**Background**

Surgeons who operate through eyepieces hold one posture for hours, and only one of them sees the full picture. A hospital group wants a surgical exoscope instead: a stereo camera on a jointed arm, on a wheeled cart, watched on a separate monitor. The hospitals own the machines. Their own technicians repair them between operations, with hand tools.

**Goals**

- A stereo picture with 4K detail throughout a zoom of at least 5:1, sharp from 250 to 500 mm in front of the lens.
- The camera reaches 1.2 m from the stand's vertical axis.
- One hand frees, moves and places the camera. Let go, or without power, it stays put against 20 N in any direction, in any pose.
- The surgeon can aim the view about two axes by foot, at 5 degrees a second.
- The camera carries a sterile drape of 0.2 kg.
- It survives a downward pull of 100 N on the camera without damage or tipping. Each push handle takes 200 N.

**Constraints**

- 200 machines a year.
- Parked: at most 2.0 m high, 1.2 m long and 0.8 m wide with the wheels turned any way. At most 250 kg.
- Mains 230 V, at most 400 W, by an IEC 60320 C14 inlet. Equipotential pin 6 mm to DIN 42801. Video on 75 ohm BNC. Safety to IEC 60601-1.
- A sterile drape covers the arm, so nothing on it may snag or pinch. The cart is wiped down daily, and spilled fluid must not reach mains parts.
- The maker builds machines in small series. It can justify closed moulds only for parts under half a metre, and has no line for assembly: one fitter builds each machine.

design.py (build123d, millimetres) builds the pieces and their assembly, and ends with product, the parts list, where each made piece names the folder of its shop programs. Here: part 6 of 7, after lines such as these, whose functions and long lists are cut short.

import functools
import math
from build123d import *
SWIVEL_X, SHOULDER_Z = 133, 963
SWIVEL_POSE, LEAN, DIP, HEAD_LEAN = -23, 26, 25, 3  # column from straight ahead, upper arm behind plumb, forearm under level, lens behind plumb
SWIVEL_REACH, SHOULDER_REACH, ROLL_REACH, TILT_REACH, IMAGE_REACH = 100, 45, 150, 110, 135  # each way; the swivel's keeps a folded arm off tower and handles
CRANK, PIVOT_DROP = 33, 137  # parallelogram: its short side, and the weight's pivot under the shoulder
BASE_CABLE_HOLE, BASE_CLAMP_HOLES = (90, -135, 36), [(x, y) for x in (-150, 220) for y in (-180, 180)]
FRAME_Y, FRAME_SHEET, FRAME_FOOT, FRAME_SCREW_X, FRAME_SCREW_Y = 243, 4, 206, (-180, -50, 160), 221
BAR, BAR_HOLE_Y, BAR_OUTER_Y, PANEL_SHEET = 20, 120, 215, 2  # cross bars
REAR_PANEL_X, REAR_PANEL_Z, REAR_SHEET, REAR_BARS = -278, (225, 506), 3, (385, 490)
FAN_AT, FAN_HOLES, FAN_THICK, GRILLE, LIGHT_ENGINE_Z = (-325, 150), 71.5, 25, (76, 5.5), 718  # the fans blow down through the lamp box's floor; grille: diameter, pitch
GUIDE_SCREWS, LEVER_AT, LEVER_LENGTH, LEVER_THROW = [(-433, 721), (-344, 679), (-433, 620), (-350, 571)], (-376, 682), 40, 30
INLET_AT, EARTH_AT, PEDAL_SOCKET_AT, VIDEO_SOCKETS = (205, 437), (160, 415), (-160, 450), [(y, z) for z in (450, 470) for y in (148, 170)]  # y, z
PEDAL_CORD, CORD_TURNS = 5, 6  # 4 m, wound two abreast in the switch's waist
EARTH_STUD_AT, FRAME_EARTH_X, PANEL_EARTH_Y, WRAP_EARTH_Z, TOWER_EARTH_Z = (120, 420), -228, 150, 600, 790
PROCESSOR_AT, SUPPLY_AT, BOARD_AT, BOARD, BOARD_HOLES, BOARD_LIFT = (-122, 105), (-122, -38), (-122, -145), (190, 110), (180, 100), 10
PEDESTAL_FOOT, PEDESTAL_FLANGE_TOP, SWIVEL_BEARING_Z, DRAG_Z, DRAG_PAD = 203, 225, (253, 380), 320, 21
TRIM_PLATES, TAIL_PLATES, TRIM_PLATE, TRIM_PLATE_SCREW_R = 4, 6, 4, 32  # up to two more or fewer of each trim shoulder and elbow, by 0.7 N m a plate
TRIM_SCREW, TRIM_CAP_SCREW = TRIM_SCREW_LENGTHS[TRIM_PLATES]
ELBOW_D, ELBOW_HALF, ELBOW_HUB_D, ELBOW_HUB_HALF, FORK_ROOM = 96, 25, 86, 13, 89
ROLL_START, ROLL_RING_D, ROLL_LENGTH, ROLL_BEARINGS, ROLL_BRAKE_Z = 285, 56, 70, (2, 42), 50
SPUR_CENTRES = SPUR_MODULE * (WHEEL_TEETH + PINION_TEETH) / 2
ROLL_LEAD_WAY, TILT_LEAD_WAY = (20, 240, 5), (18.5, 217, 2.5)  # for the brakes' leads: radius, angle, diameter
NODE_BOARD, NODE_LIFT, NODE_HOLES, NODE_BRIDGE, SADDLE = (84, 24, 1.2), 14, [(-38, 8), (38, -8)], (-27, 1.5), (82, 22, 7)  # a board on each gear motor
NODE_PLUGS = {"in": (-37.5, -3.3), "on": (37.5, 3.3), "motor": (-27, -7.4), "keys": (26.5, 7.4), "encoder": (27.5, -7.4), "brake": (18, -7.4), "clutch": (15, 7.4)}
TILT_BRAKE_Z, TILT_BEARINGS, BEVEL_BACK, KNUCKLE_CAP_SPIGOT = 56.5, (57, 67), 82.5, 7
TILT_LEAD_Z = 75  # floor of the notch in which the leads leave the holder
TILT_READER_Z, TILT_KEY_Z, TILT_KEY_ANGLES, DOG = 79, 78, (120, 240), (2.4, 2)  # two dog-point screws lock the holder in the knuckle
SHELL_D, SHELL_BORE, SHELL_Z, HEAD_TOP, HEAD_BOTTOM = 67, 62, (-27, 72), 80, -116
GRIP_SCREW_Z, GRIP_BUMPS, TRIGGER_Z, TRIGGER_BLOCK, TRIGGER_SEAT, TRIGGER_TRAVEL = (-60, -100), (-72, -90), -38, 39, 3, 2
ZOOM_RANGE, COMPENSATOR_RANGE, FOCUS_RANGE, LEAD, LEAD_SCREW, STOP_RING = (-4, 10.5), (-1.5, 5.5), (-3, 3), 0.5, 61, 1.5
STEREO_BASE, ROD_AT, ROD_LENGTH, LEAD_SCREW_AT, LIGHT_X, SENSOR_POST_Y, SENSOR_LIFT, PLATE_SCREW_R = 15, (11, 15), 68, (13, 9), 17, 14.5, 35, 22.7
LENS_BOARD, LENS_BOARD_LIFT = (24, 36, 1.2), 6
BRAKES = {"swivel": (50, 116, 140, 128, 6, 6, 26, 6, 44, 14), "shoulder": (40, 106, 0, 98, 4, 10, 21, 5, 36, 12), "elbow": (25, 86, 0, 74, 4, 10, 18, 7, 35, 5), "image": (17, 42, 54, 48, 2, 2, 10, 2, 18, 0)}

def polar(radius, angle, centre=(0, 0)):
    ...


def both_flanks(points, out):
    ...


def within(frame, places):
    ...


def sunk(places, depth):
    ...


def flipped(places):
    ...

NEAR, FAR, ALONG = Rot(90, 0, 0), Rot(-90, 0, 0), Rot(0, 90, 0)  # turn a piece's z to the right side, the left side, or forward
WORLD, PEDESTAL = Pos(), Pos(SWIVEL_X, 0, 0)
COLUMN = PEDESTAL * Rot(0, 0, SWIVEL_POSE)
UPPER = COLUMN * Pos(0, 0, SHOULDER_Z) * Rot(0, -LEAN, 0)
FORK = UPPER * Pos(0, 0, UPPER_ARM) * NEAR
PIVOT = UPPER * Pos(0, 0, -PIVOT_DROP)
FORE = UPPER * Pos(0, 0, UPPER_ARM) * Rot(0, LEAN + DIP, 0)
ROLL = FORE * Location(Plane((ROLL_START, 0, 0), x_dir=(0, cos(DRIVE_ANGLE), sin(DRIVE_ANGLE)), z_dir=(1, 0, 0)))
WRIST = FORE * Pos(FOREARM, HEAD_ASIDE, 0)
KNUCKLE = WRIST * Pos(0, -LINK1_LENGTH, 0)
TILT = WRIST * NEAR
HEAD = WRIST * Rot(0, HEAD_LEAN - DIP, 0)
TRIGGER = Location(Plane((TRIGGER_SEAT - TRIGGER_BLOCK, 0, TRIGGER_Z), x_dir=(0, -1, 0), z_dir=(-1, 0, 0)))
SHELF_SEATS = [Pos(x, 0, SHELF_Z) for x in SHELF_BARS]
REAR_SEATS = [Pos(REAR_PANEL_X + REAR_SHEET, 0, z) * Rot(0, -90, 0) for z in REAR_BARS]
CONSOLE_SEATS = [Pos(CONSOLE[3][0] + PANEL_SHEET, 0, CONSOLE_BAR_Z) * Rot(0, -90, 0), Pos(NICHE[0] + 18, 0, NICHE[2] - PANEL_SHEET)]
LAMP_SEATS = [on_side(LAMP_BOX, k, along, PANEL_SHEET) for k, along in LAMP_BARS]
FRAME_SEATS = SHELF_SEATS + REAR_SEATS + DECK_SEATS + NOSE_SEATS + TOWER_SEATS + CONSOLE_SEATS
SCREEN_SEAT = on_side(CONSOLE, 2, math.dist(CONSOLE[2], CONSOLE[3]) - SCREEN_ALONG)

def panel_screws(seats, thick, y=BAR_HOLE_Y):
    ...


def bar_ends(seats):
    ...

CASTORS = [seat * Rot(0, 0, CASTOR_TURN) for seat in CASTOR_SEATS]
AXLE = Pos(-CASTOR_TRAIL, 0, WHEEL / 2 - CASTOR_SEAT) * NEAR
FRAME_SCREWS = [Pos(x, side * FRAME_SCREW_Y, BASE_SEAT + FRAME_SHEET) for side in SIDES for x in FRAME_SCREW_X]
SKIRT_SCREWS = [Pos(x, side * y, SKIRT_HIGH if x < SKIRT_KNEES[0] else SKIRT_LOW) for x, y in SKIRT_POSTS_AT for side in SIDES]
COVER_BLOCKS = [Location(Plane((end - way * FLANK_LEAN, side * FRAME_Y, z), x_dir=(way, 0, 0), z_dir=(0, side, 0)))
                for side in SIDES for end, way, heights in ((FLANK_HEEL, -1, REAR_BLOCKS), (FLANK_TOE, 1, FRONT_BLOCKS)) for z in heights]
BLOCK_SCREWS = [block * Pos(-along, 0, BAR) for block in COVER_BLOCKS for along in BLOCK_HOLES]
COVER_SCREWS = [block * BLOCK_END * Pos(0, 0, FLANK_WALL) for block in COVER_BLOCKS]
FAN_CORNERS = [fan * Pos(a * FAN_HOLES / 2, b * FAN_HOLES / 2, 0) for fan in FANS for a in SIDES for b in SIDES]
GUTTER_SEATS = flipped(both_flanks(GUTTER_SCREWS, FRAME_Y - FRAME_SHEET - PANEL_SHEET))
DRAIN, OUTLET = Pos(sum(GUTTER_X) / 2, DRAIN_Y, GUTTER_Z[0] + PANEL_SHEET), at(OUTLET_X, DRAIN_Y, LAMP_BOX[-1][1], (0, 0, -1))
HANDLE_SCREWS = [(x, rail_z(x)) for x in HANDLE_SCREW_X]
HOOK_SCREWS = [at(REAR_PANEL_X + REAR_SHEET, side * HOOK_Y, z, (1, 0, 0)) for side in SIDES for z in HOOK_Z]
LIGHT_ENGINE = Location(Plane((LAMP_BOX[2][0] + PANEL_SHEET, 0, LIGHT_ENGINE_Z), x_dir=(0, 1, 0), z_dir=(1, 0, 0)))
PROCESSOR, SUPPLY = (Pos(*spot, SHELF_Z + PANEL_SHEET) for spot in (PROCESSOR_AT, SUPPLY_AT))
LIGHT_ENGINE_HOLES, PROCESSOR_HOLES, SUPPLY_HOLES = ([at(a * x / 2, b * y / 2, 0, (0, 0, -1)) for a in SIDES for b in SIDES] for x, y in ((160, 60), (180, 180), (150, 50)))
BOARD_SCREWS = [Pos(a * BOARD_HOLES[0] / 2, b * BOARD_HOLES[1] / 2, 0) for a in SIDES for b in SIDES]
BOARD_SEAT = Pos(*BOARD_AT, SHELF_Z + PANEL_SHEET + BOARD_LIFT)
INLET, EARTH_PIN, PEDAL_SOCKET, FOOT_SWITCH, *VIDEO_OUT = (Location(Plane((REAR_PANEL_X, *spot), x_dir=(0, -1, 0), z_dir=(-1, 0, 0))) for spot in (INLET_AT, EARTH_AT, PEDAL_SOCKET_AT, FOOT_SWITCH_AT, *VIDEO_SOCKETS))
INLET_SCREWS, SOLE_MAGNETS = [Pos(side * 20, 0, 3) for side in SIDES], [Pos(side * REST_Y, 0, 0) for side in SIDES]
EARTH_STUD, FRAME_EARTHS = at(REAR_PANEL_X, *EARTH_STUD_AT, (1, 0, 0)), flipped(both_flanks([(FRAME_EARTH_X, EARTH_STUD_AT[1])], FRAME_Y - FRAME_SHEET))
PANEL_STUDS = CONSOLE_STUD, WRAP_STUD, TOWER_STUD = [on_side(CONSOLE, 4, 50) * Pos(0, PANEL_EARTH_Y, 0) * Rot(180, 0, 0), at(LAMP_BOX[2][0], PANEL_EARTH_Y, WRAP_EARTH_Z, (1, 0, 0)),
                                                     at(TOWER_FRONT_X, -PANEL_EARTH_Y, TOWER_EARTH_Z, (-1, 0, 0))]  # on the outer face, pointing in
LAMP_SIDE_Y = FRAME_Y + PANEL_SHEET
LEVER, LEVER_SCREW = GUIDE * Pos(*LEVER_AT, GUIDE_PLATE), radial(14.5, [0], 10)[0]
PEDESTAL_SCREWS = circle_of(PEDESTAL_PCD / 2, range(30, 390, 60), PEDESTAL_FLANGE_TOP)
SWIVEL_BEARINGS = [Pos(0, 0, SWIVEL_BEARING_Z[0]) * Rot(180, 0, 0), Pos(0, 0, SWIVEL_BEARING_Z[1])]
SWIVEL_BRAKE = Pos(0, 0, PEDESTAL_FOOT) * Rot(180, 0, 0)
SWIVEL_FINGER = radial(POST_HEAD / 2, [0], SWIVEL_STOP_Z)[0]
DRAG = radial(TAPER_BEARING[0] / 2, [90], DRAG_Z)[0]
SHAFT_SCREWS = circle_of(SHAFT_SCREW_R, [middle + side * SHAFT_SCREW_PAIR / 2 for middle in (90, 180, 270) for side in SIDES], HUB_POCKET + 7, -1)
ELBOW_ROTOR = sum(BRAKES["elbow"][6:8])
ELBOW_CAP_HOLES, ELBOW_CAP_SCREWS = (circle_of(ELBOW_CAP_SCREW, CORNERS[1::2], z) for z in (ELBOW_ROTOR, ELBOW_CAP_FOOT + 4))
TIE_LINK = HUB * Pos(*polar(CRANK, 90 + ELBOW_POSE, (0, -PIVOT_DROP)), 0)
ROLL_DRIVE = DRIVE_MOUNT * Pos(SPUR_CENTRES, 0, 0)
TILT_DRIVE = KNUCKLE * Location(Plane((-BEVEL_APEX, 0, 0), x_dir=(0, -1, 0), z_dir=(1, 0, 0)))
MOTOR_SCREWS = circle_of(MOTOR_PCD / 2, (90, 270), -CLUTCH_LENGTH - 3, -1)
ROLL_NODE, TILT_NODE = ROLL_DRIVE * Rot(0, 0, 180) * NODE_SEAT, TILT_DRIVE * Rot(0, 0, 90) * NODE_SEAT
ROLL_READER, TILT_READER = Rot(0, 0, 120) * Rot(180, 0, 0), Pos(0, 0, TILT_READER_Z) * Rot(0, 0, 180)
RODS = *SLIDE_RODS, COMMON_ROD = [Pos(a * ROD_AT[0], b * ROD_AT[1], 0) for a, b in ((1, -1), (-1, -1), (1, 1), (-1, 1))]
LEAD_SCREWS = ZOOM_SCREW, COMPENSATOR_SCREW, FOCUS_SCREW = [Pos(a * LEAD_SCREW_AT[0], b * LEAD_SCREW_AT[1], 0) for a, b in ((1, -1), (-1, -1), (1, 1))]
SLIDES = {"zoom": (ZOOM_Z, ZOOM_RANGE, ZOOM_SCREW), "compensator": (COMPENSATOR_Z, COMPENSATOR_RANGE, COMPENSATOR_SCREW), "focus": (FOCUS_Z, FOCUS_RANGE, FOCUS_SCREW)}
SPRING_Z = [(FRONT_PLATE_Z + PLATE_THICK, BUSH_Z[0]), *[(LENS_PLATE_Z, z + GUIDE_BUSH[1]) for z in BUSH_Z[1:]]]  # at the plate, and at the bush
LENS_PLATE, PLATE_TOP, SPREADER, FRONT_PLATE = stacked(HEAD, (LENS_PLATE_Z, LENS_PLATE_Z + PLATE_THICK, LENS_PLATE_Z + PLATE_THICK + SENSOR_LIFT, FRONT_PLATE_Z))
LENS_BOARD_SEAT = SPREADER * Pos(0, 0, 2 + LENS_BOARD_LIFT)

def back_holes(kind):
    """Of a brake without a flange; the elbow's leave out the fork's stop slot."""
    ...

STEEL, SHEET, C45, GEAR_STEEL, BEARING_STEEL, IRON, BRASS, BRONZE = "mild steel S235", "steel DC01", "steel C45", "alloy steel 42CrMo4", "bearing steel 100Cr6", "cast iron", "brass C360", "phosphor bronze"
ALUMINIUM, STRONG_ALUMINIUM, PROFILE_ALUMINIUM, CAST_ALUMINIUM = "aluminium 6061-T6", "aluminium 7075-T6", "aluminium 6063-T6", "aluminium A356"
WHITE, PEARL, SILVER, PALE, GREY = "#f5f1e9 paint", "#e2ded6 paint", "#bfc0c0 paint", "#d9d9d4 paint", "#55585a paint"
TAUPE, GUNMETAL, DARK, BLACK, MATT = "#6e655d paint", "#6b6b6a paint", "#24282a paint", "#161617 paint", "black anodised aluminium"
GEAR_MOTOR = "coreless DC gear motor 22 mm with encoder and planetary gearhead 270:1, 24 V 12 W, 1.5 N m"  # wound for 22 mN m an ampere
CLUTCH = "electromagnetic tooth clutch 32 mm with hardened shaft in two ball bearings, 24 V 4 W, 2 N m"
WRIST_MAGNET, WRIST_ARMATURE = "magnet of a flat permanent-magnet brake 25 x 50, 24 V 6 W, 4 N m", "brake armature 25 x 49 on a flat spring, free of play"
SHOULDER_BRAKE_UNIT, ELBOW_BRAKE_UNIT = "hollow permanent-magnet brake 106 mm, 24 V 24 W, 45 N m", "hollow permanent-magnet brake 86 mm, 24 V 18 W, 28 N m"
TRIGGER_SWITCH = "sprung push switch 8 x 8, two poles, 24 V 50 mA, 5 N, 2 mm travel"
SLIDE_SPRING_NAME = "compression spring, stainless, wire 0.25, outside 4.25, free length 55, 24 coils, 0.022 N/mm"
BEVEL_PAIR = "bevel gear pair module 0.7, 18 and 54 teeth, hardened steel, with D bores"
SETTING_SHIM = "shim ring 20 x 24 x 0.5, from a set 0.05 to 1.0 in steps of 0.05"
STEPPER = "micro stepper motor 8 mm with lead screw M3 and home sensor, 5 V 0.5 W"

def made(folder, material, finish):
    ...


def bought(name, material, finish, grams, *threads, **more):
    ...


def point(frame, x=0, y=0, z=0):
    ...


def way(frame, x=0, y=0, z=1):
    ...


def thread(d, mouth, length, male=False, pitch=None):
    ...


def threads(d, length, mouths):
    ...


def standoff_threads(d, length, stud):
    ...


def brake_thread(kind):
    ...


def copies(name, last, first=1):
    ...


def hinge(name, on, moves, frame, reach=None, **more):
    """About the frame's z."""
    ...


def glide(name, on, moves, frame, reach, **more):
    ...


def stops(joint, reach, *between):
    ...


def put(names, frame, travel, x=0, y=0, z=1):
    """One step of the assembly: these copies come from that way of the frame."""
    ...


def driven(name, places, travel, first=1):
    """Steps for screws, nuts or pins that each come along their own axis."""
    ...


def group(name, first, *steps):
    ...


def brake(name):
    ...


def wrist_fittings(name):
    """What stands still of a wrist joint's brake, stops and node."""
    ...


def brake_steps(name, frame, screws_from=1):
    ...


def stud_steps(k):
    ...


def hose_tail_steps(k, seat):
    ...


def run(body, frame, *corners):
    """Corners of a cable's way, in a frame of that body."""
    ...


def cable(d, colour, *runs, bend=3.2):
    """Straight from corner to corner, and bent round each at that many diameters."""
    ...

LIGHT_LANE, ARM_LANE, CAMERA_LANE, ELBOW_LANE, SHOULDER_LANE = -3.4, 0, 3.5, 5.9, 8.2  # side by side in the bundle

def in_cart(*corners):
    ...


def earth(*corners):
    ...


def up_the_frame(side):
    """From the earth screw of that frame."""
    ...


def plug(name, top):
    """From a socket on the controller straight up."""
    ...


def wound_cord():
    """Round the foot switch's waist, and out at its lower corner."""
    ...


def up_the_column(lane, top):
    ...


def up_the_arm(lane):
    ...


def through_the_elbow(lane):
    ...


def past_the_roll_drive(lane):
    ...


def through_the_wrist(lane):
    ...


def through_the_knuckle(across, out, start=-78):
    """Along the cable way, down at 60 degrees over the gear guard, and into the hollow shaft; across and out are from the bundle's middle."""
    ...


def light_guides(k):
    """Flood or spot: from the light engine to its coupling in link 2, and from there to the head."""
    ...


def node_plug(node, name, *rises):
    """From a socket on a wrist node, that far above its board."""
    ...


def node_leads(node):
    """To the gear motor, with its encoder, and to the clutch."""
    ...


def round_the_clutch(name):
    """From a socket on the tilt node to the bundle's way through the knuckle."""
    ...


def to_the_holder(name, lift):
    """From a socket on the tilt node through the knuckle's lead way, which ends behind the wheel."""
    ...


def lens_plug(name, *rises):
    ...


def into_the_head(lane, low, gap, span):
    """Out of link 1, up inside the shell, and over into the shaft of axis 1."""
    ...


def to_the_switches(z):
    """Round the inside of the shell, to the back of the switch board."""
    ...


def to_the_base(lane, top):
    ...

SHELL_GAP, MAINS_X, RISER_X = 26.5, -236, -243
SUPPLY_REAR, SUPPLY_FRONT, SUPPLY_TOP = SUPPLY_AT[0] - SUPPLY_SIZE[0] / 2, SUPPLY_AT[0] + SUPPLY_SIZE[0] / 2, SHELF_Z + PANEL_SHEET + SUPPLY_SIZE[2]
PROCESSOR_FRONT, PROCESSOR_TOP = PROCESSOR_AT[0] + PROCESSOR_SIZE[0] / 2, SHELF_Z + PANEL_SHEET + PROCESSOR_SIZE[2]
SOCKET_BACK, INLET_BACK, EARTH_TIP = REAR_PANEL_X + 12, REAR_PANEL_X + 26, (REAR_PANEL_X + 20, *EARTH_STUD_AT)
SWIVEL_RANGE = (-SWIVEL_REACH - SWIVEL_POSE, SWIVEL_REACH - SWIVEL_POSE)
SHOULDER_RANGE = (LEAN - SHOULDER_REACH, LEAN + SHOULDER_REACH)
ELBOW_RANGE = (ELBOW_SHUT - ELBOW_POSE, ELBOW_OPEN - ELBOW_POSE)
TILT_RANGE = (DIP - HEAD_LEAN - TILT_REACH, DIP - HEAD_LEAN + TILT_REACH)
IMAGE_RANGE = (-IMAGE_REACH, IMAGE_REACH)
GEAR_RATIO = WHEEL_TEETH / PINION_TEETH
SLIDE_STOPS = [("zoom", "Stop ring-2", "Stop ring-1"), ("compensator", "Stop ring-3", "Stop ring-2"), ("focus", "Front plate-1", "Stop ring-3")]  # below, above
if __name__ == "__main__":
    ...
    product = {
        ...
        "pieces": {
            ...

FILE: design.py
            "Hub spigot screw": {"bought": "ISO4762 M6x16"},
            "Middle weight": made("middle_weight", STEEL, DARK),
            "Ring screw": {"bought": "ISO10642 M6x16", "finish": "stainless steel"},
            "Pivot outer ring": bought("sealed ball bearing 6008, 40 x 68 x 15", BEARING_STEEL, "steel", 130),
            "Beam": made("beam", PROFILE_ALUMINIUM, WHITE),
            "Beam screw": {"bought": "ISO7380 M8x16 class 10.9 with thread lock", "finish": "zinc steel"},
            "Right fork": made("right_fork", ALUMINIUM, SILVER),
            "Left fork": made("left_fork", ALUMINIUM, SILVER),
            "Fork dowel": {"bought": "ISO2338 4x12"},
            "Fork screw": {"bought": "ISO4762 M5x16"},
            "Elbow outer ring": bought("sealed ball bearing 6905, 25 x 42 x 9", BEARING_STEEL, "steel", 28),
            "Elbow brake magnet": bought(ELBOW_BRAKE_UNIT, STEEL, "blackened steel", 620, *threads(4, BRAKES["elbow"][5], back_holes("elbow"))),
            "Elbow brake screw": {"bought": "ISO10642 M4x20"},
            "Elbow cap post": bought("hexagon standoff M2.5 x 25, male-female", BRASS, "brass", 3.5, *standoff_threads(2.5, ELBOW_ROTOR, 6)),
            "Elbow cap": made("elbow_cap", "ABS", PEARL),
            "Elbow cap screw": {"bought": "ISO4762 M2.5x8"},
            "Weight shaft": made("weight_shaft", C45, "blackened steel"),
            "Pivot inner ring": bought("sealed ball bearing 6008, 40 x 68 x 15", BEARING_STEEL, "steel", 62),
            "Pivot shim": bought("shim ring 40 x 50 x 0.5, from a set in steps of 0.05", STEEL, "steel", 2.8),
            "Lower crank pin": bought("hardened dowel pin 6 m6 x 24, steel, ISO 8734", "hardened steel, 60 HRC", "steel", 5.3),
            "Weight disc": made("weight_disc", ALUMINIUM, DARK),
            "Counterweight": made("counterweight", STEEL, DARK),
            "Weight screw": {"bought": "ISO4762 M8x40"},
            "Trim plate": made("trim_plate", STEEL, DARK),
            "Trim plate screw": {"bought": f"ISO7380 M5x{TRIM_SCREW}"},
            "Drum cap": made("drum_cap", "ABS", SILVER),
            "Drum cap screw": {"bought": "ISO10642 M4x12", "finish": "stainless steel"},
            "Long drum cap screw": {"bought": f"ISO10642 M4x{TRIM_CAP_SCREW}", "finish": "stainless steel"},
            "Tail plate": made("tail_plate", STEEL, DARK),
            "Tail plate screw": {"bought": "ISO7380 M8x40", "finish": "stainless steel"},
            "Tie link": made("tie_link", "structural steel S355", "zinc steel"),
            "Link bush": bought("wrapped composite bush 6 x 8 x 6", STEEL, "bronze", 1),
            "Elbow hub": made("elbow_hub", ALUMINIUM, SILVER),
            "Elbow shaft": made("elbow_shaft", C45, "blackened steel"),
            "Elbow inner ring": bought("sealed ball bearing 6905, 25 x 42 x 9", BEARING_STEEL, "steel", 14),
            "Elbow shim": bought("shim ring 25 x 35 x 0.5, from a set in steps of 0.05", STEEL, "steel", 1.9),
            "Upper crank pin": bought("hardened pull-out dowel pin 6 m6 x 35, steel, ISO 8735", "hardened steel, 60 HRC", "steel", 7),
            "Elbow key": bought("round-ended shaft key 5 x 5 x 20 to DIN 6885", C45, "steel", 4),
            "Elbow brake armature": bought(ELBOW_BRAKE_UNIT, STEEL, "steel", 390, brake_thread("elbow"), *threads(2.5, 5, ELBOW_CAP_HOLES)),
            "Elbow brake set screw": {"bought": "ISO4026 M4x4"},
            "Forearm tube": made("forearm_tube", ALUMINIUM, WHITE),
            "Neck screw": {"bought": "ISO10642 M3x8", "finish": "stainless steel"},
            "Roll housing": made("roll_housing", ALUMINIUM, BLACK),
            "Roll screw": {"bought": "ISO10642 M3x10", "finish": "stainless steel"},
            "Roll outer ring": {"bought": "BEARING 6804"},
            "Roll brake magnet": bought(WRIST_MAGNET, STEEL, "blackened steel", 100),
            "Roll magnet screw": {"bought": "ISO4762 M2.5x12"},
            "Roll stop screw": {"bought": "ISO4026 M4x6"},
            "Roll encoder reader": bought("off-axis magnetic encoder read head, 17 bit, 5 V", "FR4", "green plastic", 1),
            "Roll reader screw": {"bought": "ISO10642 M2x6"},
            "Mount spacer": bought("ground dowel sleeve 3.2 x 5 x 26, steel", STEEL, "steel", 2.3),
            "Drive mount": made("drive_mount", ALUMINIUM, "aluminium"),
            "Mount screw": {"bought": "ISO4762 M3x40"},
            "Mount cable bush": bought("rubber cable bush 15 x 18 x 10", "rubber NBR", "black rubber", 0.9),
            "Mount set screw": {"bought": "ISO4026 M4x5"},
            "Roll clutch housing": bought(CLUTCH, STEEL, "blackened steel", 62, *threads(2, 7, sunk(MOTOR_SCREWS, 3))),
            "Roll gear motor": bought(GEAR_MOTOR, STEEL, "steel", 135),
            "Roll motor screw": {"bought": "ISO4762 M2x8"},
            "Roll node saddle": made("node_saddle", "PA12", "white plastic"),
            "Roll node insert": {"bought": "INSERT M2x4"},
            "Roll node": made("wrist_node", "FR4", "green plastic"),
            "Roll node screw": {"bought": "ISO4762 M2x5"},
            "Drive cover": made("drive_cover", "PA12", BLACK),
            "Drive cover screw": {"bought": "ISO4762 M3x12"},
            "Roll clutch shaft": bought(CLUTCH, GEAR_STEEL, "steel", 38),
            "Roll gear motor shaft": bought(GEAR_MOTOR, STEEL, "steel", 1.8),
            "Roll pinion": made("roll_pinion", GEAR_STEEL, "steel"),
            "Roll shaft": made("roll_shaft", STRONG_ALUMINIUM, BLACK),
            "Roll inner ring": {"bought": "BEARING 6804"},
            "Roll brake shim": bought(SETTING_SHIM, STEEL, "steel", 0.5),
            "Roll brake armature": bought(WRIST_ARMATURE, STEEL, "steel", 30),
            "Roll armature screw": {"bought": "ISO10642 M2.5x8"},
            "Roll stop pin": bought("hardened dowel pin 3 m6 x 10, steel, ISO 8734", "hardened steel, 60 HRC", "steel", 0.6),
            "Roll wheel": made("roll_wheel", GEAR_STEEL, "steel"),
            "Roll encoder ring": bought("magnetic encoder ring 24 x 30 x 1", STEEL, "blackened steel", 2),
            "Roll shim": bought("shim ring 20 x 28 x 0.5, from a set in steps of 0.05", STEEL, "steel", 1.2),
            "Roll circlip": bought("shaft circlip DIN 471 20 x 1.2, groove 19 x 1.3", "spring steel", "blackened steel", 1.3, flexible=True),
            "Link 2": made("link2", CAST_ALUMINIUM, WHITE),
            "Link 2 screw": {"bought": "ISO10642 M3x10", "finish": "stainless steel"},
            "Knuckle": made("knuckle", ALUMINIUM, SILVER),
            "Knuckle cap": made("knuckle_cap", ALUMINIUM, SILVER),
            "Knuckle cap screw": {"bought": "ISO4026 M3x6"},
            "Gear guard": made("gear_guard", "PA12", "white plastic"),
            "Bevel pinion shim": bought("shim ring 16 x 22 x 0.5, from a set 0.05 to 1.0 in steps of 0.05", STEEL, "steel", 0.7),
            "Tilt clutch housing": bought(CLUTCH, STEEL, "blackened steel", 62, *threads(2, 7, sunk(MOTOR_SCREWS, 3))),
            "Tilt gear motor": bought(GEAR_MOTOR, STEEL, "steel", 135),
            "Tilt motor screw": {"bought": "ISO4762 M2x8"},
            "Tilt node saddle": made("node_saddle", "PA12", "white plastic"),
            "Tilt node insert": {"bought": "INSERT M2x4"},
            "Tilt node": made("wrist_node", "FR4", "green plastic"),
            "Tilt node screw": {"bought": "ISO4762 M2x5"},
            "Coupling clip": made("coupling_clip", "PA12", "white plastic"),
            "Light coupling": bought("in-line coupling 7 x 30 for 2 mm light guides, with both ferrules", "stainless steel 303", "steel", 7),
            "Nose screw": {"bought": "ISO4026 M4x12"},
            "Tilt holder": made("tilt_holder", ALUMINIUM, SILVER),
            "Tilt holder screw": bought("dog-point set screw ISO 4028 M4 x 8", STEEL, "blackened steel", 0.5, thread(4, Pos(0, 0, 6), 6, male=True)),
            "Tilt outer ring": {"bought": "BEARING 6804"},
            "Tilt brake magnet": bought(WRIST_MAGNET, STEEL, "blackened steel", 100),
            "Tilt magnet screw": {"bought": "ISO4762 M2.5x12"},
            "Tilt stop screw": {"bought": "ISO4026 M4x6"},
            "Tilt encoder reader": bought("off-axis magnetic encoder read head, 17 bit, 5 V", "FR4", "green plastic", 1),
            "Tilt reader screw": {"bought": "ISO10642 M2x6"},
            "Tilt clutch shaft": bought(CLUTCH, GEAR_STEEL, "steel", 38),
            "Tilt gear motor shaft": bought(GEAR_MOTOR, STEEL, "steel", 1.8),
            "Bevel pinion": bought(BEVEL_PAIR, "case-hardening steel 16MnCr5", "steel", 6),
            "Link 1": made("link1", STRONG_ALUMINIUM, SILVER),
            "Tilt inner ring": {"bought": "BEARING 6804"},
            "Tilt brake shim": bought(SETTING_SHIM, STEEL, "steel", 0.5),
            "Bevel wheel shim": bought(SETTING_SHIM, STEEL, "steel", 0.5),
            "Tilt brake armature": bought(WRIST_ARMATURE, STEEL, "steel", 30),
            "Tilt armature screw": {"bought": "ISO10642 M2.5x8"},
            "Tilt stop pin": bought("hardened dowel pin 3 m6 x 10, steel, ISO 8734", "hardened steel, 60 HRC", "steel", 0.6),
            "Bevel wheel": bought(BEVEL_PAIR, "case-hardening steel 16MnCr5", "steel", 28),
            "Tilt encoder ring": bought("magnetic encoder ring 24 x 30 x 1", STEEL, "blackened steel", 2),
            "Tilt shim": bought("shim ring 20 x 28 x 0.5, from a set in steps of 0.05", STEEL, "steel", 1.2),
            "Tilt circlip": bought("shaft circlip DIN 471 20 x 1.2, groove 19 x 1.3", "spring steel", "blackened steel", 1.3, flexible=True),
            "Shell": made("shell", BRASS, GUNMETAL),
            "Shell cable bush": bought("rubber cable bush 13.5 x 16 x 2.5", "rubber NBR", "black rubber", 0.2),
            "Link 1 screw": {"bought": "ISO4762 M2.5x8"},
            "Shell cap": made("shell_cap", ALUMINIUM, BLACK),
            "Shell cap screw": {"bought": "ISO10642 M2x5", "finish": "stainless steel"},
            "Image holder": made("image_holder", ALUMINIUM, "aluminium"),
            "Holder screw": {"bought": "ISO10642 M2.5x8", "finish": "stainless steel"},
            "Image outer ring": {"bought": "BEARING 6803"},
            "Image brake magnet": bought("hollow permanent-magnet brake 42 mm, 24 V 4 W, 1 N m", STEEL, "blackened steel", 68),
            "Image brake screw": {"bought": "ISO4762 M2x6"},
            "Switch board": made("switch_board", "FR4", "green plastic"),
            "Keypad": made("keypad", "silicone", "#d8d8d4 plastic"),
            "Switch pad": made("switch_pad", "PA12", BLACK),
            "Pad screw": {"bought": "ISO4762 M2x8"},
            "Upper cover": made("upper_cover", STRONG_ALUMINIUM, BLACK),
            "Image inner ring": {"bought": "BEARING 6803"},
            "Image stop pin": bought("hardened dowel pin 3 m6 x 8, steel, ISO 8734", "hardened steel, 60 HRC", "steel", 0.4),
            "Image shim": bought("shim ring 17 x 22 x 0.5, from a set in steps of 0.05", STEEL, "steel", 0.6),
            "Image circlip": bought("shaft circlip DIN 471 17 x 1, groove 16.2 x 1.1", "spring steel", "blackened steel", 0.8, flexible=True),
            "Image brake armature": bought("hollow permanent-magnet brake 42 mm, 24 V 4 W, 1 N m", STEEL, "steel", 46, brake_thread("image")),
            "Image brake set screw": {"bought": "ISO4026 M3x4"},
            "Lens plate": made("lens_plate", ALUMINIUM, MATT),
            "Light guide bush": bought("slit rubber cable bush 3 x 5 x 6", "rubber NBR", "black rubber", 0.1),
            "Plate screw": {"bought": "ISO4762 M2x10"},
            "Relay lens": bought("achromatic doublet 10 mm, f 16 mm, coated", "glass", "clear", 1.1),
            "Lens motor": bought(STEPPER, STEEL, "steel", 3),
            "Sensor post": bought("hexagon standoff M2.5 x 35, male-female", BRASS, "brass", 4.8, *standoff_threads(2.5, SENSOR_LIFT, 5)),
            "Heat spreader": made("heat_spreader", "copper", "copper"),
            "Driver post": bought("hexagon standoff M2.5 x 6, male-female", BRASS, "brass", 0.9, *standoff_threads(2.5, LENS_BOARD_LIFT, 6)),
            "Lens driver": made("lens_driver", "FR4", "green plastic"),
            "Driver screw": {"bought": "ISO4762 M2.5x5"},
            "Image sensor": bought("CMOS camera module 3840 x 2160, pixels 1.12 micron, with coaxial serialiser, 5 V 1 W", "FR4", "black plastic", 1.5),
            "Guide rod": bought("ground shaft 3 h6 x 68, hardened stainless steel", "stainless steel 420", "steel", 3.7),
            "Stop ring": bought("brass spacer 3.05 x 6 x 1.5", BRASS, "brass", 0.3),
            "Zoom spring": bought(SLIDE_SPRING_NAME, "stainless spring steel 301", "steel", 0.13),
            "Compensator spring": bought(SLIDE_SPRING_NAME, "stainless spring steel 301", "steel", 0.13),
            "Focus spring": bought(SLIDE_SPRING_NAME, "stainless spring steel 301", "steel", 0.13),
            "Front plate": made("front_plate", ALUMINIUM, MATT),
            "Objective": bought("negative achromatic doublet 31 mm, f -50 mm, edged to 31 x 18, coated", "glass", "clear", 5),
            "Light socket": made("light_socket", ALUMINIUM, MATT),
            "Flood lens": bought("aspheric condenser lens 8 mm, f 4.5 mm", "glass", "clear", 0.5),
            "Spot lens": bought("aspheric condenser lens 8 mm, f 12 mm", "glass", "clear", 0.3),
            "Light guide ferrule": bought("ferrule 3 x 20 of a sheathed light guide with a 2 mm bundle of glass fibres", "stainless steel 303", "steel", 0.8),
            "Ferrule screw": {"bought": "ISO4026 M2x3"},
            "Barrel": made("barrel", ALUMINIUM, WHITE),
            "Barrel screw": {"bought": "ISO10642 M2.5x6", "finish": "stainless steel"},
            "Barrel cable bush": bought("rubber cable bush 1.5 x 3.5 x 7", "rubber NBR", "black rubber", 0.1),

            "Cover glass": bought("coated optical window 46 x 2", "glass", "clear", 8),
            "Grip": made("grip", "PA12", BLACK),
            "Grip screw": {"bought": "ISO10642 M2.5x5", "finish": "stainless steel"},
            "Trigger switch": bought(TRIGGER_SWITCH, "PA6", "black plastic", 0.6),
            "Trigger plunger": bought(TRIGGER_SWITCH, "PA6", "black plastic", 0.1),
            "Trigger": made("trigger", "PA12", BLACK),
            "Zoom slide": made("zoom_slide", ALUMINIUM, MATT),
            "Zoom lens": bought("negative achromatic doublet 8 mm, f -6 mm, coated", "glass", "clear", 0.5),
            "Compensator slide": made("compensator_slide", ALUMINIUM, MATT),
            "Compensator lens": bought("achromatic doublet 14 mm, f 32 mm, coated", "glass", "clear", 1.9),
            "Focus slide": made("focus_slide", ALUMINIUM, MATT),
            "Focus lens": bought("achromatic doublet 31 mm, f 54 mm, edged to 31 x 18, coated", "glass", "clear", 8.5),
            "Guide bush": bought("oil-filled sintered bronze bush 3 x 5 x 20", "sintered bronze", "bronze", 1.7),
            "Zoom lead screw": bought(STEPPER, "stainless steel 303", "steel", 3, thread(3, Pos(0, 0, -4.05), LEAD_SCREW - 4.05, male=True)),
            "Compensator lead screw": bought(STEPPER, "stainless steel 303", "steel", 3, thread(3, Pos(0, 0, -4.05), LEAD_SCREW - 4.05, male=True)),
            "Focus lead screw": bought(STEPPER, "stainless steel 303", "steel", 3, thread(3, Pos(0, 0, -4.05), LEAD_SCREW - 4.05, male=True)),
        },
        "bodies": {
            "cart": ["Base-1"],
            **{f"castor {k}": [f"Castor body-{k}"] for k in range(1, 5)},
            **{f"wheel {k}": [f"Castor wheels-{k}", *copies("Castor tyre", 2 * k, 2 * k - 1)] for k in range(1, 5)},
            "lock lever": ["Lock switch shaft-1", "Lock lever-1", "Lever insert-1", "Lever screw-1"],
            "column": ["Post-1", *copies("Swivel bearing cone", 2), *copies("Grease ring", 2), "Slinger-1", "Post nut-1", "Swivel key-1", "Swivel brake armature-1", "Swivel brake set screw-1", "Swivel finger-1", "Collar-1", "Column-1",
                *copies("Post screw", 2), "Shoulder housing-1", "Stop shroud-1", *copies("Shoulder screw", 8), *copies("Shoulder outer ring", 2), "Shoulder brake magnet-1", *copies("Shoulder brake screw", 4),
                "Shoulder cap-1", *copies("Shoulder cap screw", 2)],
            "upper arm": ["Shoulder shaft-1", *copies("Shoulder inner ring", 2), "Shoulder shim-1", "Shoulder circlip-1", "Shoulder key-1", "Shoulder brake armature-1", "Shoulder brake set screw-1",
                "Right hub-1", "Left hub-1", *copies("Shaft screw", len(SHAFT_SCREWS)), *copies("Hub dowel", 2), *copies("Hub screw", 2), "Hub spigot screw-1", "Middle weight-1", *copies("Ring screw", 6),
                *copies("Pivot outer ring", 2), "Beam-1", *copies("Beam screw", 4), "Right fork-1", "Left fork-1", "Fork dowel-1", *copies("Fork screw", 2), *copies("Elbow outer ring", 2),
                "Elbow brake magnet-1", *copies("Elbow brake screw", 4), *copies("Elbow cap post", 2), "Elbow cap-2", *copies("Elbow cap screw", 4, 3)],
            "counterweight": ["Weight shaft-1", *copies("Pivot inner ring", 2), *copies("Pivot shim", 2), "Lower crank pin-1", "Weight disc-1", "Counterweight-1", *copies("Weight screw", 6),
                *copies("Trim plate", TRIM_PLATES), *copies("Trim plate screw", 2), *copies("Drum cap", 2), *copies("Drum cap screw", 2), *copies("Long drum cap screw", 2),
                *copies("Tail plate", TAIL_PLATES), *copies("Tail plate screw", 2)],
            "tie link": ["Tie link-1", *copies("Link bush", 2)],
            "forearm": ["Elbow hub-1", "Elbow shaft-1", *copies("Elbow inner ring", 2), *copies("Elbow shim", 2), "Upper crank pin-1", "Elbow key-1", "Elbow brake armature-1",
                "Elbow brake set screw-1", "Elbow cap-1", *copies("Elbow cap screw", 2), "Forearm tube-1", *copies("Neck screw", 6), "Roll housing-1", *copies("Roll screw", 6), *copies("Roll outer ring", 2), "Roll encoder reader-1",
                *copies("Roll reader screw", 2), *copies("Mount spacer", 3), "Drive mount-1", *copies("Mount screw", 3), "Mount cable bush-1", "Mount set screw-1", "Roll clutch housing-1",
                "Roll gear motor-1", *copies("Roll motor screw", 2), "Drive cover-1", *copies("Drive cover screw", 2), *wrist_fittings("Roll")],
            "roll pinion": ["Roll clutch shaft-1", "Roll gear motor shaft-1", "Roll pinion-1"],
            "link 2": ["Roll shaft-1", "Roll brake shim-1", "Roll brake armature-1", *copies("Roll armature screw", 4), *copies("Roll inner ring", 2), "Roll stop pin-1", "Roll wheel-1", "Roll encoder ring-1", "Roll shim-1", "Roll circlip-1", "Link 2-1",
                *copies("Link 2 screw", 6), "Knuckle-1", "Knuckle cap-1", "Gear guard-1", "Bevel pinion shim-1", "Coupling clip-1", *copies("Light coupling", 2),
                "Tilt clutch housing-1", "Tilt gear motor-1", *copies("Tilt motor screw", 2), "Nose screw-1", "Tilt holder-1",
                *copies("Tilt holder screw", 2), *copies("Tilt outer ring", 2), "Tilt encoder reader-1", *copies("Tilt reader screw", 2), *copies("Knuckle cap screw", 2), *wrist_fittings("Tilt")],
            "tilt pinion": ["Tilt clutch shaft-1", "Tilt gear motor shaft-1", "Bevel pinion-1"],
            "link 1": ["Link 1-1", *copies("Tilt inner ring", 2), "Tilt stop pin-1", "Tilt brake shim-1", "Bevel wheel shim-1", "Bevel wheel-1", "Tilt encoder ring-1", "Tilt shim-1", "Tilt circlip-1", "Shell-1", "Shell cable bush-1",
                *copies("Link 1 screw", 4), "Shell cap-1", "Image holder-1", *copies("Holder screw", 3), *copies("Image outer ring", 2), "Image brake magnet-1", *copies("Image brake screw", 4),
                "Switch board-1", "Keypad-1", "Switch pad-1", *copies("Pad screw", 2), *copies("Shell cap screw", 3), "Tilt brake armature-1", *copies("Tilt armature screw", 4)],
            "head": ["Upper cover-1", *copies("Image inner ring", 2), "Image stop pin-1", "Image shim-1", "Image circlip-1", "Image brake armature-1", "Image brake set screw-1", "Lens plate-1",
                *copies("Light guide bush", 2), *copies("Plate screw", 3), *copies("Relay lens", 2), *copies("Lens motor", 3), *copies("Sensor post", 2), "Heat spreader-1", *copies("Driver post", 2),
                "Lens driver-1", *copies("Driver screw", 2), "Zoom spring-1", "Compensator spring-1", "Focus spring-1", *copies("Light socket", 2), *copies("Light guide ferrule", 2), *copies("Ferrule screw", 2),
                *copies("Image sensor", 2), *copies("Guide rod", 4), *copies("Stop ring", 3), "Front plate-1", "Objective-1", "Flood lens-1", "Spot lens-1", "Barrel-1", *copies("Barrel screw", 3),
                "Barrel cable bush-1", "Cover glass-1", "Grip-1", *copies("Grip screw", 4), "Trigger switch-1"],
            "trigger": ["Trigger plunger-1", "Trigger-1"],
            "zoom slide": ["Zoom slide-1", *copies("Zoom lens", 2), "Guide bush-1"],
            "compensator slide": ["Compensator slide-1", *copies("Compensator lens", 2), "Guide bush-2"],
            "focus slide": ["Focus slide-1", "Focus lens-1", "Guide bush-3"],
            "zoom screw": ["Zoom lead screw-1"],
            "compensator screw": ["Compensator lead screw-1"],
            "focus screw": ["Focus lead screw-1"],
        },
        "joins": [
            *[[f"{name} outer ring-{k}", housing, "press"] for name, housing in (("Shoulder", "Shoulder housing-1"), ("Roll", "Roll housing-1"), ("Tilt", "Tilt holder-1"), ("Image", "Image holder-1")) for k in (1, 2)],
            *[[f"{name} inner ring-{k}", shaft, "press"] for name, shaft in (("Shoulder", "Shoulder shaft-1"), ("Pivot", "Weight shaft-1"), ("Elbow", "Elbow shaft-1"), ("Roll", "Roll shaft-1"), ("Tilt", "Link 1-1"), ("Image", "Upper cover-1")) for k in (1, 2)],
            *[[ring, housing, "press"] for ring, housing in (("Pivot outer ring-1", "Right hub-1"), ("Pivot outer ring-2", "Left hub-1"), ("Elbow outer ring-1", "Right fork-1"), ("Elbow outer ring-2", "Left fork-1"))],
            *[[f"{part}-{k}", seat, "press"] for part, seat in (("Swivel bearing cup", "Pedestal-1"), ("Swivel stop pin", "Pedestal-1"), ("Hub dowel", "Right hub-1"), ("Link bush", "Tie link-1")) for k in (1, 2)],
            *[[rod, plate, "press"] for rod in copies("Guide rod", 4) for plate in ("Lens plate-1", "Front plate-1")],
            *[[f"Guide bush-{k}", f"{name.title()} slide-1", "press"] for k, name in enumerate(SLIDES, 1)],
            *[[f"{part}-1", f"{seat}-1", "press"] for part, seat in (
                ("Swivel finger", "Post"), ("Fork dowel", "Right fork"), ("Lower crank pin", "Weight shaft"), ("Elbow shaft", "Elbow hub"), ("Upper crank pin", "Elbow hub"),
                ("Roll stop pin", "Roll shaft"), ("Tilt stop pin", "Link 1"), ("Slinger", "Post"), ("Image stop pin", "Upper cover"),
                ("Barrel cable bush", "Barrel"), ("Earth stud", "Rear panel"))],
            ["Swivel bearing cone-2", "Post-1", "press"],  # the lower cone slides, and the nut holds it
            ["Lever insert-1", "Lock lever-1", "press"],  # melted in
            *[[f"{name} node insert-{k}", f"{name} node saddle-1", "press"] for name in ("Roll", "Tilt") for k in (1, 2)],
            ["Pedal plug-1", "Pedal socket-1", "press"],  # its ring latches on the socket
            *[[f"Panel stud-{k}", panel, "press"] for k, panel in enumerate(("Console-1", "Lamp box wrap-1", "Tower front-1"), 1)],  # like the earth stud, clinched in before the panel is coated
            *[[ring, "Guide rod-4", "glue"] for ring in copies("Stop ring", 3)],
            *[[f"{part}-1", f"{seat}-1", "glue"] for part, seat in (  # retaining compound, which lets go at 250 C
                ("Roll wheel", "Roll shaft"), ("Roll pinion", "Roll clutch shaft"), ("Bevel wheel", "Link 1"), ("Bevel pinion", "Tilt clutch shaft"), ("Forearm tube", "Elbow hub"), ("Stop shroud", "Shoulder housing"))],
            *[[f"{part}-1", f"{seat}-1", "glue"] for part, seat in (("Roll node saddle", "Roll gear motor"), ("Tilt node saddle", "Tilt gear motor"), ("Coupling clip", "Tilt gear motor"), ("Gear guard", "Knuckle"),
                                                                    ("Deck seal", "Right deck"), ("Tower seal", "Tower front"))],
            *[[motor, "Lens plate-1", "glue"] for motor in copies("Lens motor", 3)],
            *[[f"{part}-{k}", seat, "glue"] for part, seat in (("Relay lens", "Lens plate-1"), ("Zoom lens", "Zoom slide-1"), ("Compensator lens", "Compensator slide-1"), ("Image sensor", "Heat spreader-1"), ("Sole magnet", "Foot switch-1"),
                                                                ("Light socket", "Front plate-1"), ("Light guide bush", "Lens plate-1"), ("Light coupling", "Coupling clip-1")) for k in (1, 2)],
            ["Flood lens-1", "Light socket-1", "glue"], ["Spot lens-1", "Light socket-2", "glue"],
            *[[f"{part}-1", f"{seat}-1", "glue"] for part, seat in (("Focus lens", "Focus slide"), ("Objective", "Front plate"), ("Cover glass", "Barrel"), ("Touch screen", "Console"),
                                                                    ("Roll encoder ring", "Roll wheel"), ("Tilt encoder ring", "Bevel wheel"), ("Trigger switch", "Grip"), ("Trigger", "Trigger plunger"),
                                                                    ("Base cable bush", "Base"), ("Mount cable bush", "Drive mount"), ("Shell cable bush", "Shell"))],
            ["Niche-1", "Console-1", "weld"],
            *[[magnet, "Rear panel-1", "magnet"] for magnet in copies("Sole magnet", 2)],
        ],
        "joints": [
            hinge("swivel", "cart", "column", PEDESTAL * Pos(0, 0, DRAG_Z), SWIVEL_RANGE, holds_by=brake("Swivel"), after={"shoulder": LEAN}),
            hinge("shoulder", "column", "upper arm", UPPER * FAR, SHOULDER_RANGE, holds_by=brake("Shoulder"), after={"elbow": 60}),
            hinge("elbow", "upper arm", "forearm", FORK, ELBOW_RANGE, holds_by=brake("Elbow")),
            hinge("weight pivot", "upper arm", "counterweight", PIVOT * NEAR),
            hinge("tie link pin", "counterweight", "tie link", TIE_LINK),
            # Roll and tilt end where the controller stops them; a pin meets a screw OVERRUN further on. With brake and clutch open they are turned by hand
            hinge("forearm roll", "forearm", "link 2", ROLL, (-ROLL_REACH, ROLL_REACH)),
            hinge("roll pinion", "forearm", "roll pinion", ROLL_DRIVE),
            hinge("tilt", "link 2", "link 1", WRIST * FAR, TILT_RANGE),
            hinge("tilt pinion", "link 2", "tilt pinion", TILT_DRIVE),
            hinge("image roll", "link 1", "head", HEAD, IMAGE_RANGE, holds_by=brake("Image")),
            *[glide(name, "head", f"{name} slide", HEAD * Pos(0, 0, z), reach) for name, (z, reach, _) in SLIDES.items()],
            *[hinge(f"{name} screw", "head", f"{name} screw", PLATE_TOP * screw) for name, (*_, screw) in SLIDES.items()],
            glide("trigger", "head", "trigger", HEAD * TRIGGER, (-TRIGGER_TRAVEL, 0), holds_by=["Trigger switch-1", "Trigger plunger-1"]),  # it keeps no setting: the switch's spring brings it back
            hinge("lock lever", "cart", "lock lever", LEVER, (-LEVER_THROW, 0), holds_by=["Lock switch-1", "Lock switch shaft-1"]),
            *[hinge(f"castor {k}", "cart", f"castor {k}", castor) for k, castor in enumerate(CASTORS, 1)],
            *[hinge(f"wheel {k}", f"castor {k}", f"wheel {k}", castor * AXLE) for k, castor in enumerate(CASTORS, 1)],
        ],
        "stops": [
            *[{"joint": "swivel", "at": end, "between": ["Swivel finger-1", f"Swivel stop pin-{k}"]} for k, end in enumerate(SWIVEL_RANGE, 1)],
            *stops("shoulder", SHOULDER_RANGE, "Shoulder shaft-1", "Shoulder housing-1"),
            *stops("elbow", ELBOW_RANGE, "Upper crank pin-1", "Right fork-1"),
            *stops("image roll", IMAGE_RANGE, "Image stop pin-1", "Image holder-1"),
            *[{"joint": name, "at": end, "between": [f"{name.title()} slide-1", stop]} for name, *ends in SLIDE_STOPS for end, stop in zip(SLIDES[name][1], ends)],
            *stops("lock lever", (-LEVER_THROW, 0), "Lock lever-1", "Guide cover-1"),
            *stops("trigger", [-TRIGGER_TRAVEL], "Trigger plunger-1", "Trigger switch-1"),
        ],
        "springs": [{"copy": f"{name.title()} spring-1", "from": ["head", point(HEAD * rod, z=ends[0])], "to": [f"{name} slide", point(HEAD * rod, z=ends[1])]} for name, rod, ends in zip(SLIDES, SLIDE_RODS, SPRING_Z)],
        "loops": [{"between": ["tie link", "forearm"], "at": point(FORE, -CRANK), "axis": way(FORK)}],
        "couples": [
            {"follows": "roll pinion", "drive": "forearm roll", "ratio": -GEAR_RATIO, "between": ["Roll pinion-1", "Roll wheel-1"]},
            {"follows": "tilt pinion", "drive": "tilt", "ratio": GEAR_RATIO, "between": ["Bevel pinion-1", "Bevel wheel-1"]},
            *[{"follows": f"{name} screw", "drive": name, "ratio": -360 / LEAD, "between": [f"{name.title()} lead screw-1", f"{name.title()} slide-1"]} for name in SLIDES],
        ],
        "drives": [
            {"joint": "forearm roll", "by": ["Roll gear motor-1", "Roll gear motor shaft-1"], "rated": 4, "peak": 5.5, "speed": 5, "brake": True},
            {"joint": "tilt", "by": ["Tilt gear motor-1", "Tilt gear motor shaft-1"], "rated": 4, "peak": 5.5, "speed": 5, "brake": True},
            *[{"joint": name, "by": [f"Lens motor-{k}", f"{name.title()} lead screw-1"], "rated": 1.5, "peak": 2, "speed": 6} for k, name in enumerate(SLIDES, 1)],
        ],
        "tools": [{"on": "Barrel-1", "at": point(HEAD, z=HEAD_BOTTOM), "payload_kg": 0.2}],  # the sterile drape with its lens cap
        "rolls": {"along": way(CASTORS[0], 1, 0, 0), "wheels": [[f"wheel {k}", *copies("Castor tyre", 2 * k, 2 * k - 1)] for k in range(1, 5)]},
        # Mains, 100-240 V 4 A: inlet with switch and fuses -> power supply. Its earth lies alone under the earth stud's first nut; under the second, leads go to the supply's case, the equipotential pin and both frames,
        # and from the frames to console, lamp box and tower front. Base, lamp panels and handles are screwed to the frames on bare seats. The arm carries nothing above 24 V.
        # Each lead ends in a ring terminal or a keyed plug, the thin ones crimped after they are drawn in; terminals, plugs, ties and the mains cord are not drawn
        # The bundle is tied only in the links, and lies loose through link 1 and the shell. The light guides turn freely in their bushes, so the twist of axis 1 spreads over the 160 mm from ferrule to cap.
        # They part at the couplings in link 2: the head's lengths are renewed with the wrist off, and the arm's are drawn through on the old ones.
        # 24 V 16 A from the supply: image processor 3.8 A (with the screen), light engine 5 A, arm controller 5.5 A at most, behind a fuse of 8 A. Each brake, the fans and the arm harness have a fuse of their own.
        # Brakes and all five motors hang on the controller's switched 24 V. Its relay closes only while the processor asks for it and feeds the watchdog; the lock lever lies in series with the coil, and is the stop switch.
        # The trigger has two contacts. One tells the processors; the other feeds the line RELEASE, which alone closes the brake relay and arms the image brake's switch. Both must agree, and each coil's voltage is read back.
        # Swivel and shoulder brake 1 A each, elbow brake 0.75 A: behind the brake relay, a MOSFET and a lead each. Fans, 0.1 A each: a lead each. Foot switch: eight inputs and a common.
        # The arm harness (ten cores AWG 28: three each for 24 V and ground, on poles of 1 A, an RS-485 pair, TRIGGER and RELEASE) runs to the roll node, and a like wrist harness on to the tilt node.
        # Aiming on both axes draws 2.0 A through it, and 2.4 A with both bridges at their limit; its fuse of 3.5 A carries 2.6 A without end.
        # Each node has its own 5 V (0.6 A), a DRV8871 bridge for its gear motor (0.5 A, limited to 0.7 A, the peak torque), MOSFETs for brake (0.25 A) and clutch (0.17 A), and reads motor and joint encoder.
        # The tilt node also serves the four keys and the image brake (0.2 A). From it the lens lead takes 5 V, the pair and the trigger's lines to the lens driver: a DRV8847 and a home input for each stepper (0.1 A).
        # The camera harness takes 5 V from the processor to the camera modules, and brings both video streams back.
        "cables": [
            *[cable(2.4, colour, in_cart((INLET_BACK, INLET_AT[0] + side * 7, INLET_AT[1] + side * 4), (MAINS_X + side * 2, INLET_AT[0] + side * 7, INLET_AT[1] + side * 4), (MAINS_X + side * 2, SUPPLY_AT[1] + side * 8, INLET_AT[1] + side * 4),
                                         (MAINS_X + side * 2, SUPPLY_AT[1] + side * 8, 350), (SUPPLY_REAR, SUPPLY_AT[1] + side * 8, 350))) for side, colour in ((-1, "brown"), (1, "blue"))],  # live, neutral
            earth((INLET_BACK, INLET_AT[0], INLET_AT[1] - 16), (RISER_X + 2, INLET_AT[0], INLET_AT[1] - 16), (RISER_X + 2, *EARTH_STUD_AT), EARTH_TIP),
            earth(EARTH_TIP, (RISER_X, *EARTH_STUD_AT), (RISER_X, SUPPLY_AT[1] + 24, EARTH_STUD_AT[1]), (RISER_X, SUPPLY_AT[1] + 24, 350), (SUPPLY_REAR, SUPPLY_AT[1] + 24, 350)),
            earth(EARTH_TIP, (RISER_X, *EARTH_STUD_AT), (RISER_X, *EARTH_AT), (SOCKET_BACK, *EARTH_AT)),
            *[earth(EARTH_TIP, (FRAME_EARTH_X, *EARTH_STUD_AT), point(screw, z=2.7)) for screw in FRAME_EARTHS],
            earth(*up_the_frame(1), (-300, PANEL_EARTH_Y, WRAP_EARTH_Z), point(WRAP_STUD, z=12)),
            earth(*up_the_frame(1), (RISER_X, PANEL_EARTH_Y, 700), (RISER_X, PANEL_EARTH_Y, 850), point(CONSOLE_STUD, z=44), point(CONSOLE_STUD, z=12)),
            earth(*up_the_frame(-1), (RISER_X, -PANEL_EARTH_Y, 700), point(TOWER_STUD, z=37), point(TOWER_STUD, z=12)),
            cable(5, "red", plug("supply", 410), in_cart((-50, SUPPLY_AT[1] - 20, 410), (-50, SUPPLY_AT[1] - 20, SUPPLY_TOP))),
            cable(5, "red", in_cart((SUPPLY_FRONT, SUPPLY_AT[1], 350), (5, SUPPLY_AT[1], 350), (5, 60, 350), (PROCESSOR_FRONT, 60, 350))),
            cable(5, "red", run("cart", LIGHT_ENGINE, (30, 0, 96)), in_cart((RISER_X, 30, LIGHT_ENGINE_Z), (RISER_X, 30, 520), (-150, SUPPLY_AT[1], 470), (-150, SUPPLY_AT[1], SUPPLY_TOP))),
            cable(3, "grey", run("cart", LIGHT_ENGINE, (60, 0, 96)), in_cart((RISER_X, 60, LIGHT_ENGINE_Z), (RISER_X, 60, 520), (-170, 40, 480), (-170, 40, PROCESSOR_TOP))),  # light control
            cable(4, "grey", run("cart", SCREEN_SEAT, (0, 0, -9), (0, 0, -50)), in_cart((RISER_X, 0, 800), (RISER_X, 0, 530), (-130, 30, 490), (-130, 30, PROCESSOR_TOP))),  # screen
            cable(3, "grey", plug("link", 460), in_cart((-190, 20, 460), (-190, 20, PROCESSOR_TOP))),
            *[cable(3, "black", in_cart((SOCKET_BACK, y, z), (x, y, z), (x, y, PROCESSOR_TOP))) for x, (y, z) in zip((-205, -205, -185, -185), VIDEO_SOCKETS)],
            cable(4, "grey", plug("pedal", PEDAL_SOCKET_AT[1]), in_cart((SOCKET_BACK, *PEDAL_SOCKET_AT))),
            cable(2.5, "grey", plug("lock", 560), in_cart((-260, -195, 620), (LEVER_AT[0], -200, LEVER_AT[1])), run("cart", LEVER, (0, 0, -19))),
            *[cable(2, "black", plug(name, 522), in_cart((-250, side * FAN_AT[1], 522), (FAN_AT[0] + 40, side * FAN_AT[1], 522))) for side, name in ((-1, "right fan"), (1, "left fan"))],
            cable(11, "grey", run("cart", DRAIN, (0, 0, -24), (0, 0, -90)), run("cart", OUTLET, (0, 0, -70), (0, 0, -24))),  # silicone hose 8 x 11 from the gutter, tied on both tails
            cable(PEDAL_CORD, "black", wound_cord(), run("cart", PEDAL_SOCKET, (0, -100, 45), (0, -34, 45)), bend=4),
            cable(2.5, "grey", plug("swivel", 356), to_the_base(-10, 356), to_the_base(-10, 172), in_cart((SWIVEL_X, -95, 172), (SWIVEL_X, -BRAKES["swivel"][1] / 2, 181))),
            cable(2, "grey", plug("shoulder", 362), up_the_column(SHOULDER_LANE, 362), run("column", COLUMN, (0, -153, 870), (0, -153, SHOULDER_Z - BRAKES["shoulder"][1] / 2))),
            cable(1.6, "grey", plug("elbow", 368), up_the_column(ELBOW_LANE, 368), up_the_arm(ELBOW_LANE), run("upper arm", FORK, (10, -135, 19.5), (10, -38, 19.5), (10, -38, ELBOW_HALF))),
            cable(4, "grey", plug("arm", 376), up_the_column(ARM_LANE, 376), up_the_arm(ARM_LANE), through_the_elbow(ARM_LANE), node_plug(ROLL_NODE, "in", 2)),  # arm harness
            *node_leads(ROLL_NODE), *node_leads(TILT_NODE),
            *[cable(1, "grey", node_plug(ROLL_NODE, name), run("forearm", ROLL, (-5, side * 4, -40), (-5, side * 4, -17), (*spot, -15), (*spot, z)))
              for name, side, spot, z in (("encoder", 1, polar(19.5, 120), -2.2), ("brake", -1, polar(*ROLL_LEAD_WAY[:2]), ROLL_BRAKE_Z))],
            cable(3.5, "grey", node_plug(ROLL_NODE, "on", 1.75), run("forearm", ROLL_NODE, (52, 0, SPUR_CENTRES - NODE_LIFT)), through_the_wrist(ARM_LANE)[1:],
                  run("link 2", TILT_NODE, (-75, NODE_PLUGS["in"][1], 3)), node_plug(TILT_NODE, "in", 1.75)),  # wrist harness
            cable(1.6, "grey", to_the_holder("encoder", -1), run("link 2", TILT, (-16.5, -12.5, TILT_READER_Z + 0.5)), run("link 2", TILT * TILT_READER, (*polar(16, 24), 1.1))),
            cable(1, "grey", to_the_holder("brake", 1), run("link 2", TILT, *[(*polar(*TILT_LEAD_WAY[:2]), z) for z in (TILT_LEAD_Z + 2.2, TILT_BRAKE_Z)])),
            cable(2, "grey", round_the_clutch("keys"), through_the_knuckle(1.1, -2.9, -54), run("link 1", HEAD, (3.5, -SHELL_GAP, 1)), to_the_switches(2)),
            cable(1.2, "grey", run("link 1", HEAD, (*polar(BRAKES["image"][1] / 2, -73), 46), (6.4, -SHELL_GAP, 46), (6.4, -SHELL_GAP, 15)), to_the_switches(15)),  # image brake
            cable(2, "grey", round_the_clutch("on"), through_the_knuckle(-1.1, -2.9, -54), into_the_head(4, -1.5, SHELL_GAP, SHELL_GAP - 1.5), run("head", HEAD, (1.5, -2, 55), (1.5, -2, 15), (0, 0, 8)), lens_plug("in", 0)),  # lens lead
            cable(1.2, "grey", run("head", HEAD * TRIGGER, (0, 0, -6)), run("head", HEAD, (-18, 0, TRIGGER_Z), (-16, 7, -28), (-16, 7, 7)), lens_plug("trigger", 5.8, 0)),
            *[cable(1, "grey", lens_plug(name, 0, 5), run("head", LENS_BOARD_SEAT, (x * 15 / abs(x), y, LENS_BOARD[2] + 5)), run("head", PLATE_TOP, (x * 15 / abs(x), y, 11)))
              for name, (x, y, _) in zip(SLIDES, (screw.position for screw in LEAD_SCREWS))],  # lens motors
            cable(2.5, "black", in_cart((PROCESSOR_FRONT, 30, 385), (35, 30, 385), (35, BASE_CABLE_HOLE[1], 385)), up_the_column(CAMERA_LANE, 385), up_the_arm(CAMERA_LANE), through_the_elbow(CAMERA_LANE), past_the_roll_drive(CAMERA_LANE),
                  through_the_wrist(CAMERA_LANE), run("link 2", KNUCKLE, (-175, -11, 17), (-120, -13, 18)), through_the_knuckle(0, 2.5), into_the_head(-4.2, -1.5, SHELL_GAP - 0.5, SHELL_GAP - 2),
                  run("head", HEAD, (-1.5, -2.5, 55), (-1.5, -2.5, 12), (13.6, -13.2, 6)), run("head", SPREADER, (13.6, -13.2, -0.6), (8, -STEREO_BASE / 2, -0.6))),  # camera harness
            cable(1, "black", run("head", SPREADER, (-8, -STEREO_BASE / 2, -0.6), (-12, -STEREO_BASE / 2, -0.6), (-12, STEREO_BASE / 2, -0.6), (-8, STEREO_BASE / 2, -0.6))),
            *light_guides(0), *light_guides(1),
        ],
        # The cables are drawn through each hollow shaft as its joint is built, and plugged before the covers go on; the list has no step for them
        "order": [
            {"put": ["Base-1"]},
            *[put([f"Castor stem-{k}", f"Castor body-{k}", f"Castor wheels-{k}", *copies("Castor tyre", 2 * k, 2 * k - 1)], WORLD, 40, z=-1) for k in range(1, 5)],
            put("Base cable bush-1", WORLD, 30),
            group("swivel", "Pedestal-1",
                  *[put([f"Swivel bearing cup-{k}", f"Swivel bearing cone-{k}"], seat, 60) for k, seat in enumerate(SWIVEL_BEARINGS, 1)],
                  put(copies("Swivel stop pin", 2), WORLD, 30), put("Grease ring-2", WORLD, 30), put("Post-1", WORLD, 260), put("Swivel finger-1", COLUMN * SWIVEL_FINGER, 30), put("Slinger-1", WORLD, 140),
                  put("Grease ring-1", WORLD, 80, z=-1), put("Post nut-1", WORLD, 70, z=-1),
                  put("Swivel key-1", COLUMN, 12, 1, 0, 0), *brake_steps("Swivel", COLUMN * SWIVEL_BRAKE),
                  put("Drag pad-1", DRAG, 40), put("Disc springs-1", DRAG, 20), put("Drag screw-1", DRAG, 15)),
            put("@swivel", WORLD, 70), *driven("Pedestal screw", within(PEDESTAL, PEDESTAL_SCREWS), 43),
            put(copies("Long standoff", 2) + copies("Short standoff", 6), WORLD, 15),
            group("shelf", "Shelf-1",
                  put(["Image processor-1", "Power supply-1"], WORLD, 10), *driven("Unit screw", sunk(within(PROCESSOR, PROCESSOR_HOLES) + within(SUPPLY, SUPPLY_HOLES), -PANEL_SHEET), 18),
                  put(copies("Board standoff", 4), WORLD, 10), *driven("Board nut", flipped(sunk(within(BOARD_SEAT, BOARD_SCREWS), BOARD_LIFT + PANEL_SHEET)), 10), put("Arm controller-1", WORLD, 10),
                  *driven("Board screw", sunk(within(BOARD_SEAT, BOARD_SCREWS), -1.6), 14)),
            group("rear panel", "Rear panel-1",
                  put("Earth stud-1", EARTH_STUD, 25, z=-1), *[put(f"Earth stud {part}-{k}", EARTH_STUD, 25) for k in (1, 2) for part in ("washer", "nut")],
                  put(["Mains inlet-1", "Earth pin-1", "Pedal socket-1", *copies("Video socket", 4)], INLET, 30), *driven("Inlet screw", within(INLET, INLET_SCREWS), 16),
                  put(copies("Rest peg", 2), INLET, 10), put("Earth washer-1", INLET, 15, z=-1), put(["Earth nut-1", "Pedal socket nut-1", *copies("Video socket nut", 4)], INLET, 15, z=-1)),

            group("frame", "Right frame-1",
                  put(copies("Cross bar", len(FRAME_SEATS)), WORLD, 20, 0, 1, 0), put("@shelf", WORLD, 470, 0, 1, 0), put("Left frame-1", WORLD, 20, 0, 1, 0),
                  *driven("Bar screw", both_flanks(bar_ends(FRAME_SEATS), FRAME_Y), 20),
                  *driven("Shelf screw", panel_screws(SHELF_SEATS, PANEL_SHEET), 18), put("@rear panel", INLET, 40), *driven("Rear panel screw", panel_screws(REAR_SEATS, REAR_SHEET), 18),
                  *driven("Frame earth washer", FRAME_EARTHS, 10), *driven("Frame earth screw", sunk(FRAME_EARTHS, -0.5), 14), *driven("Cover block", COVER_BLOCKS, 10),
                  *driven("Block screw", BLOCK_SCREWS, 33)),
            put("@frame", WORLD, 400), *driven("Frame screw", FRAME_SCREWS, 24),
            put("Right base cover-1", WORLD, 330, 0, -1, 0), put("Left base cover-1", WORLD, 330, 0, 1, 0), *driven("Base cover screw", SKIRT_SCREWS, 16), put(copies("Cord hook", 2), INLET, 30),
            *driven("Hook screw", HOOK_SCREWS, 20),
            group("gutter", "Gutter-1", *hose_tail_steps(1, DRAIN)), put("@gutter", INLET, 60), *driven("Gutter screw", GUTTER_SEATS, 14),
            group("console", "Console-1", put("Niche-1", WORLD, 80, z=-1), *stud_steps(1), put("Touch screen-1", SCREEN_SEAT, 15)), put("@console", INLET, 200),
            *driven("Console screw", panel_screws(CONSOLE_SEATS, PANEL_SHEET), 18),
            put("Right lamp panel-1", WORLD, 10, 0, -1, 0), put("Left lamp panel-1", WORLD, 10, 0, 1, 0), put("Right handle-1", WORLD, 10, 0, -1, 0), put("Left handle-1", WORLD, 10, 0, 1, 0),
            *driven("Handle screw", flipped(both_flanks(HANDLE_SCREWS, FRAME_Y - FRAME_SHEET)), 26),
            put("Right cover-1", WORLD, 60, 0, -1, 0), put("Left cover-1", WORLD, 60, 0, 1, 0), *driven("Cover screw", COVER_SCREWS, 20),
            group("lamp box", "Lamp box wrap-1",
                  put(copies("Cross bar", len(FRAME_SEATS + LAMP_SEATS), len(FRAME_SEATS) + 1), WORLD, 500, 0, 1, 0), *driven("Wrap screw", panel_screws(LAMP_SEATS, PANEL_SHEET), 18),
                  put("Light engine-1", LIGHT_ENGINE, 400, 1, 0, 0), *driven("Light engine screw", sunk(within(LIGHT_ENGINE, LIGHT_ENGINE_HOLES), -PANEL_SHEET), 18),
                  *stud_steps(2), *hose_tail_steps(2, OUTLET), put(copies("Fan", 2), WORLD, 15), *driven("Fan screw", flipped(sunk(FAN_CORNERS, PANEL_SHEET)), 43), *driven("Fan nut", sunk(FAN_CORNERS, -FAN_THICK), 10)),
            put("@lamp box", INLET, 220), *driven("Lamp bar screw", both_flanks(bar_ends(LAMP_SEATS), LAMP_SIDE_Y), 24),
            group("lock lever", "Lock lever-1", put("Lever insert-1", LEVER * LEVER_SCREW, 10)),
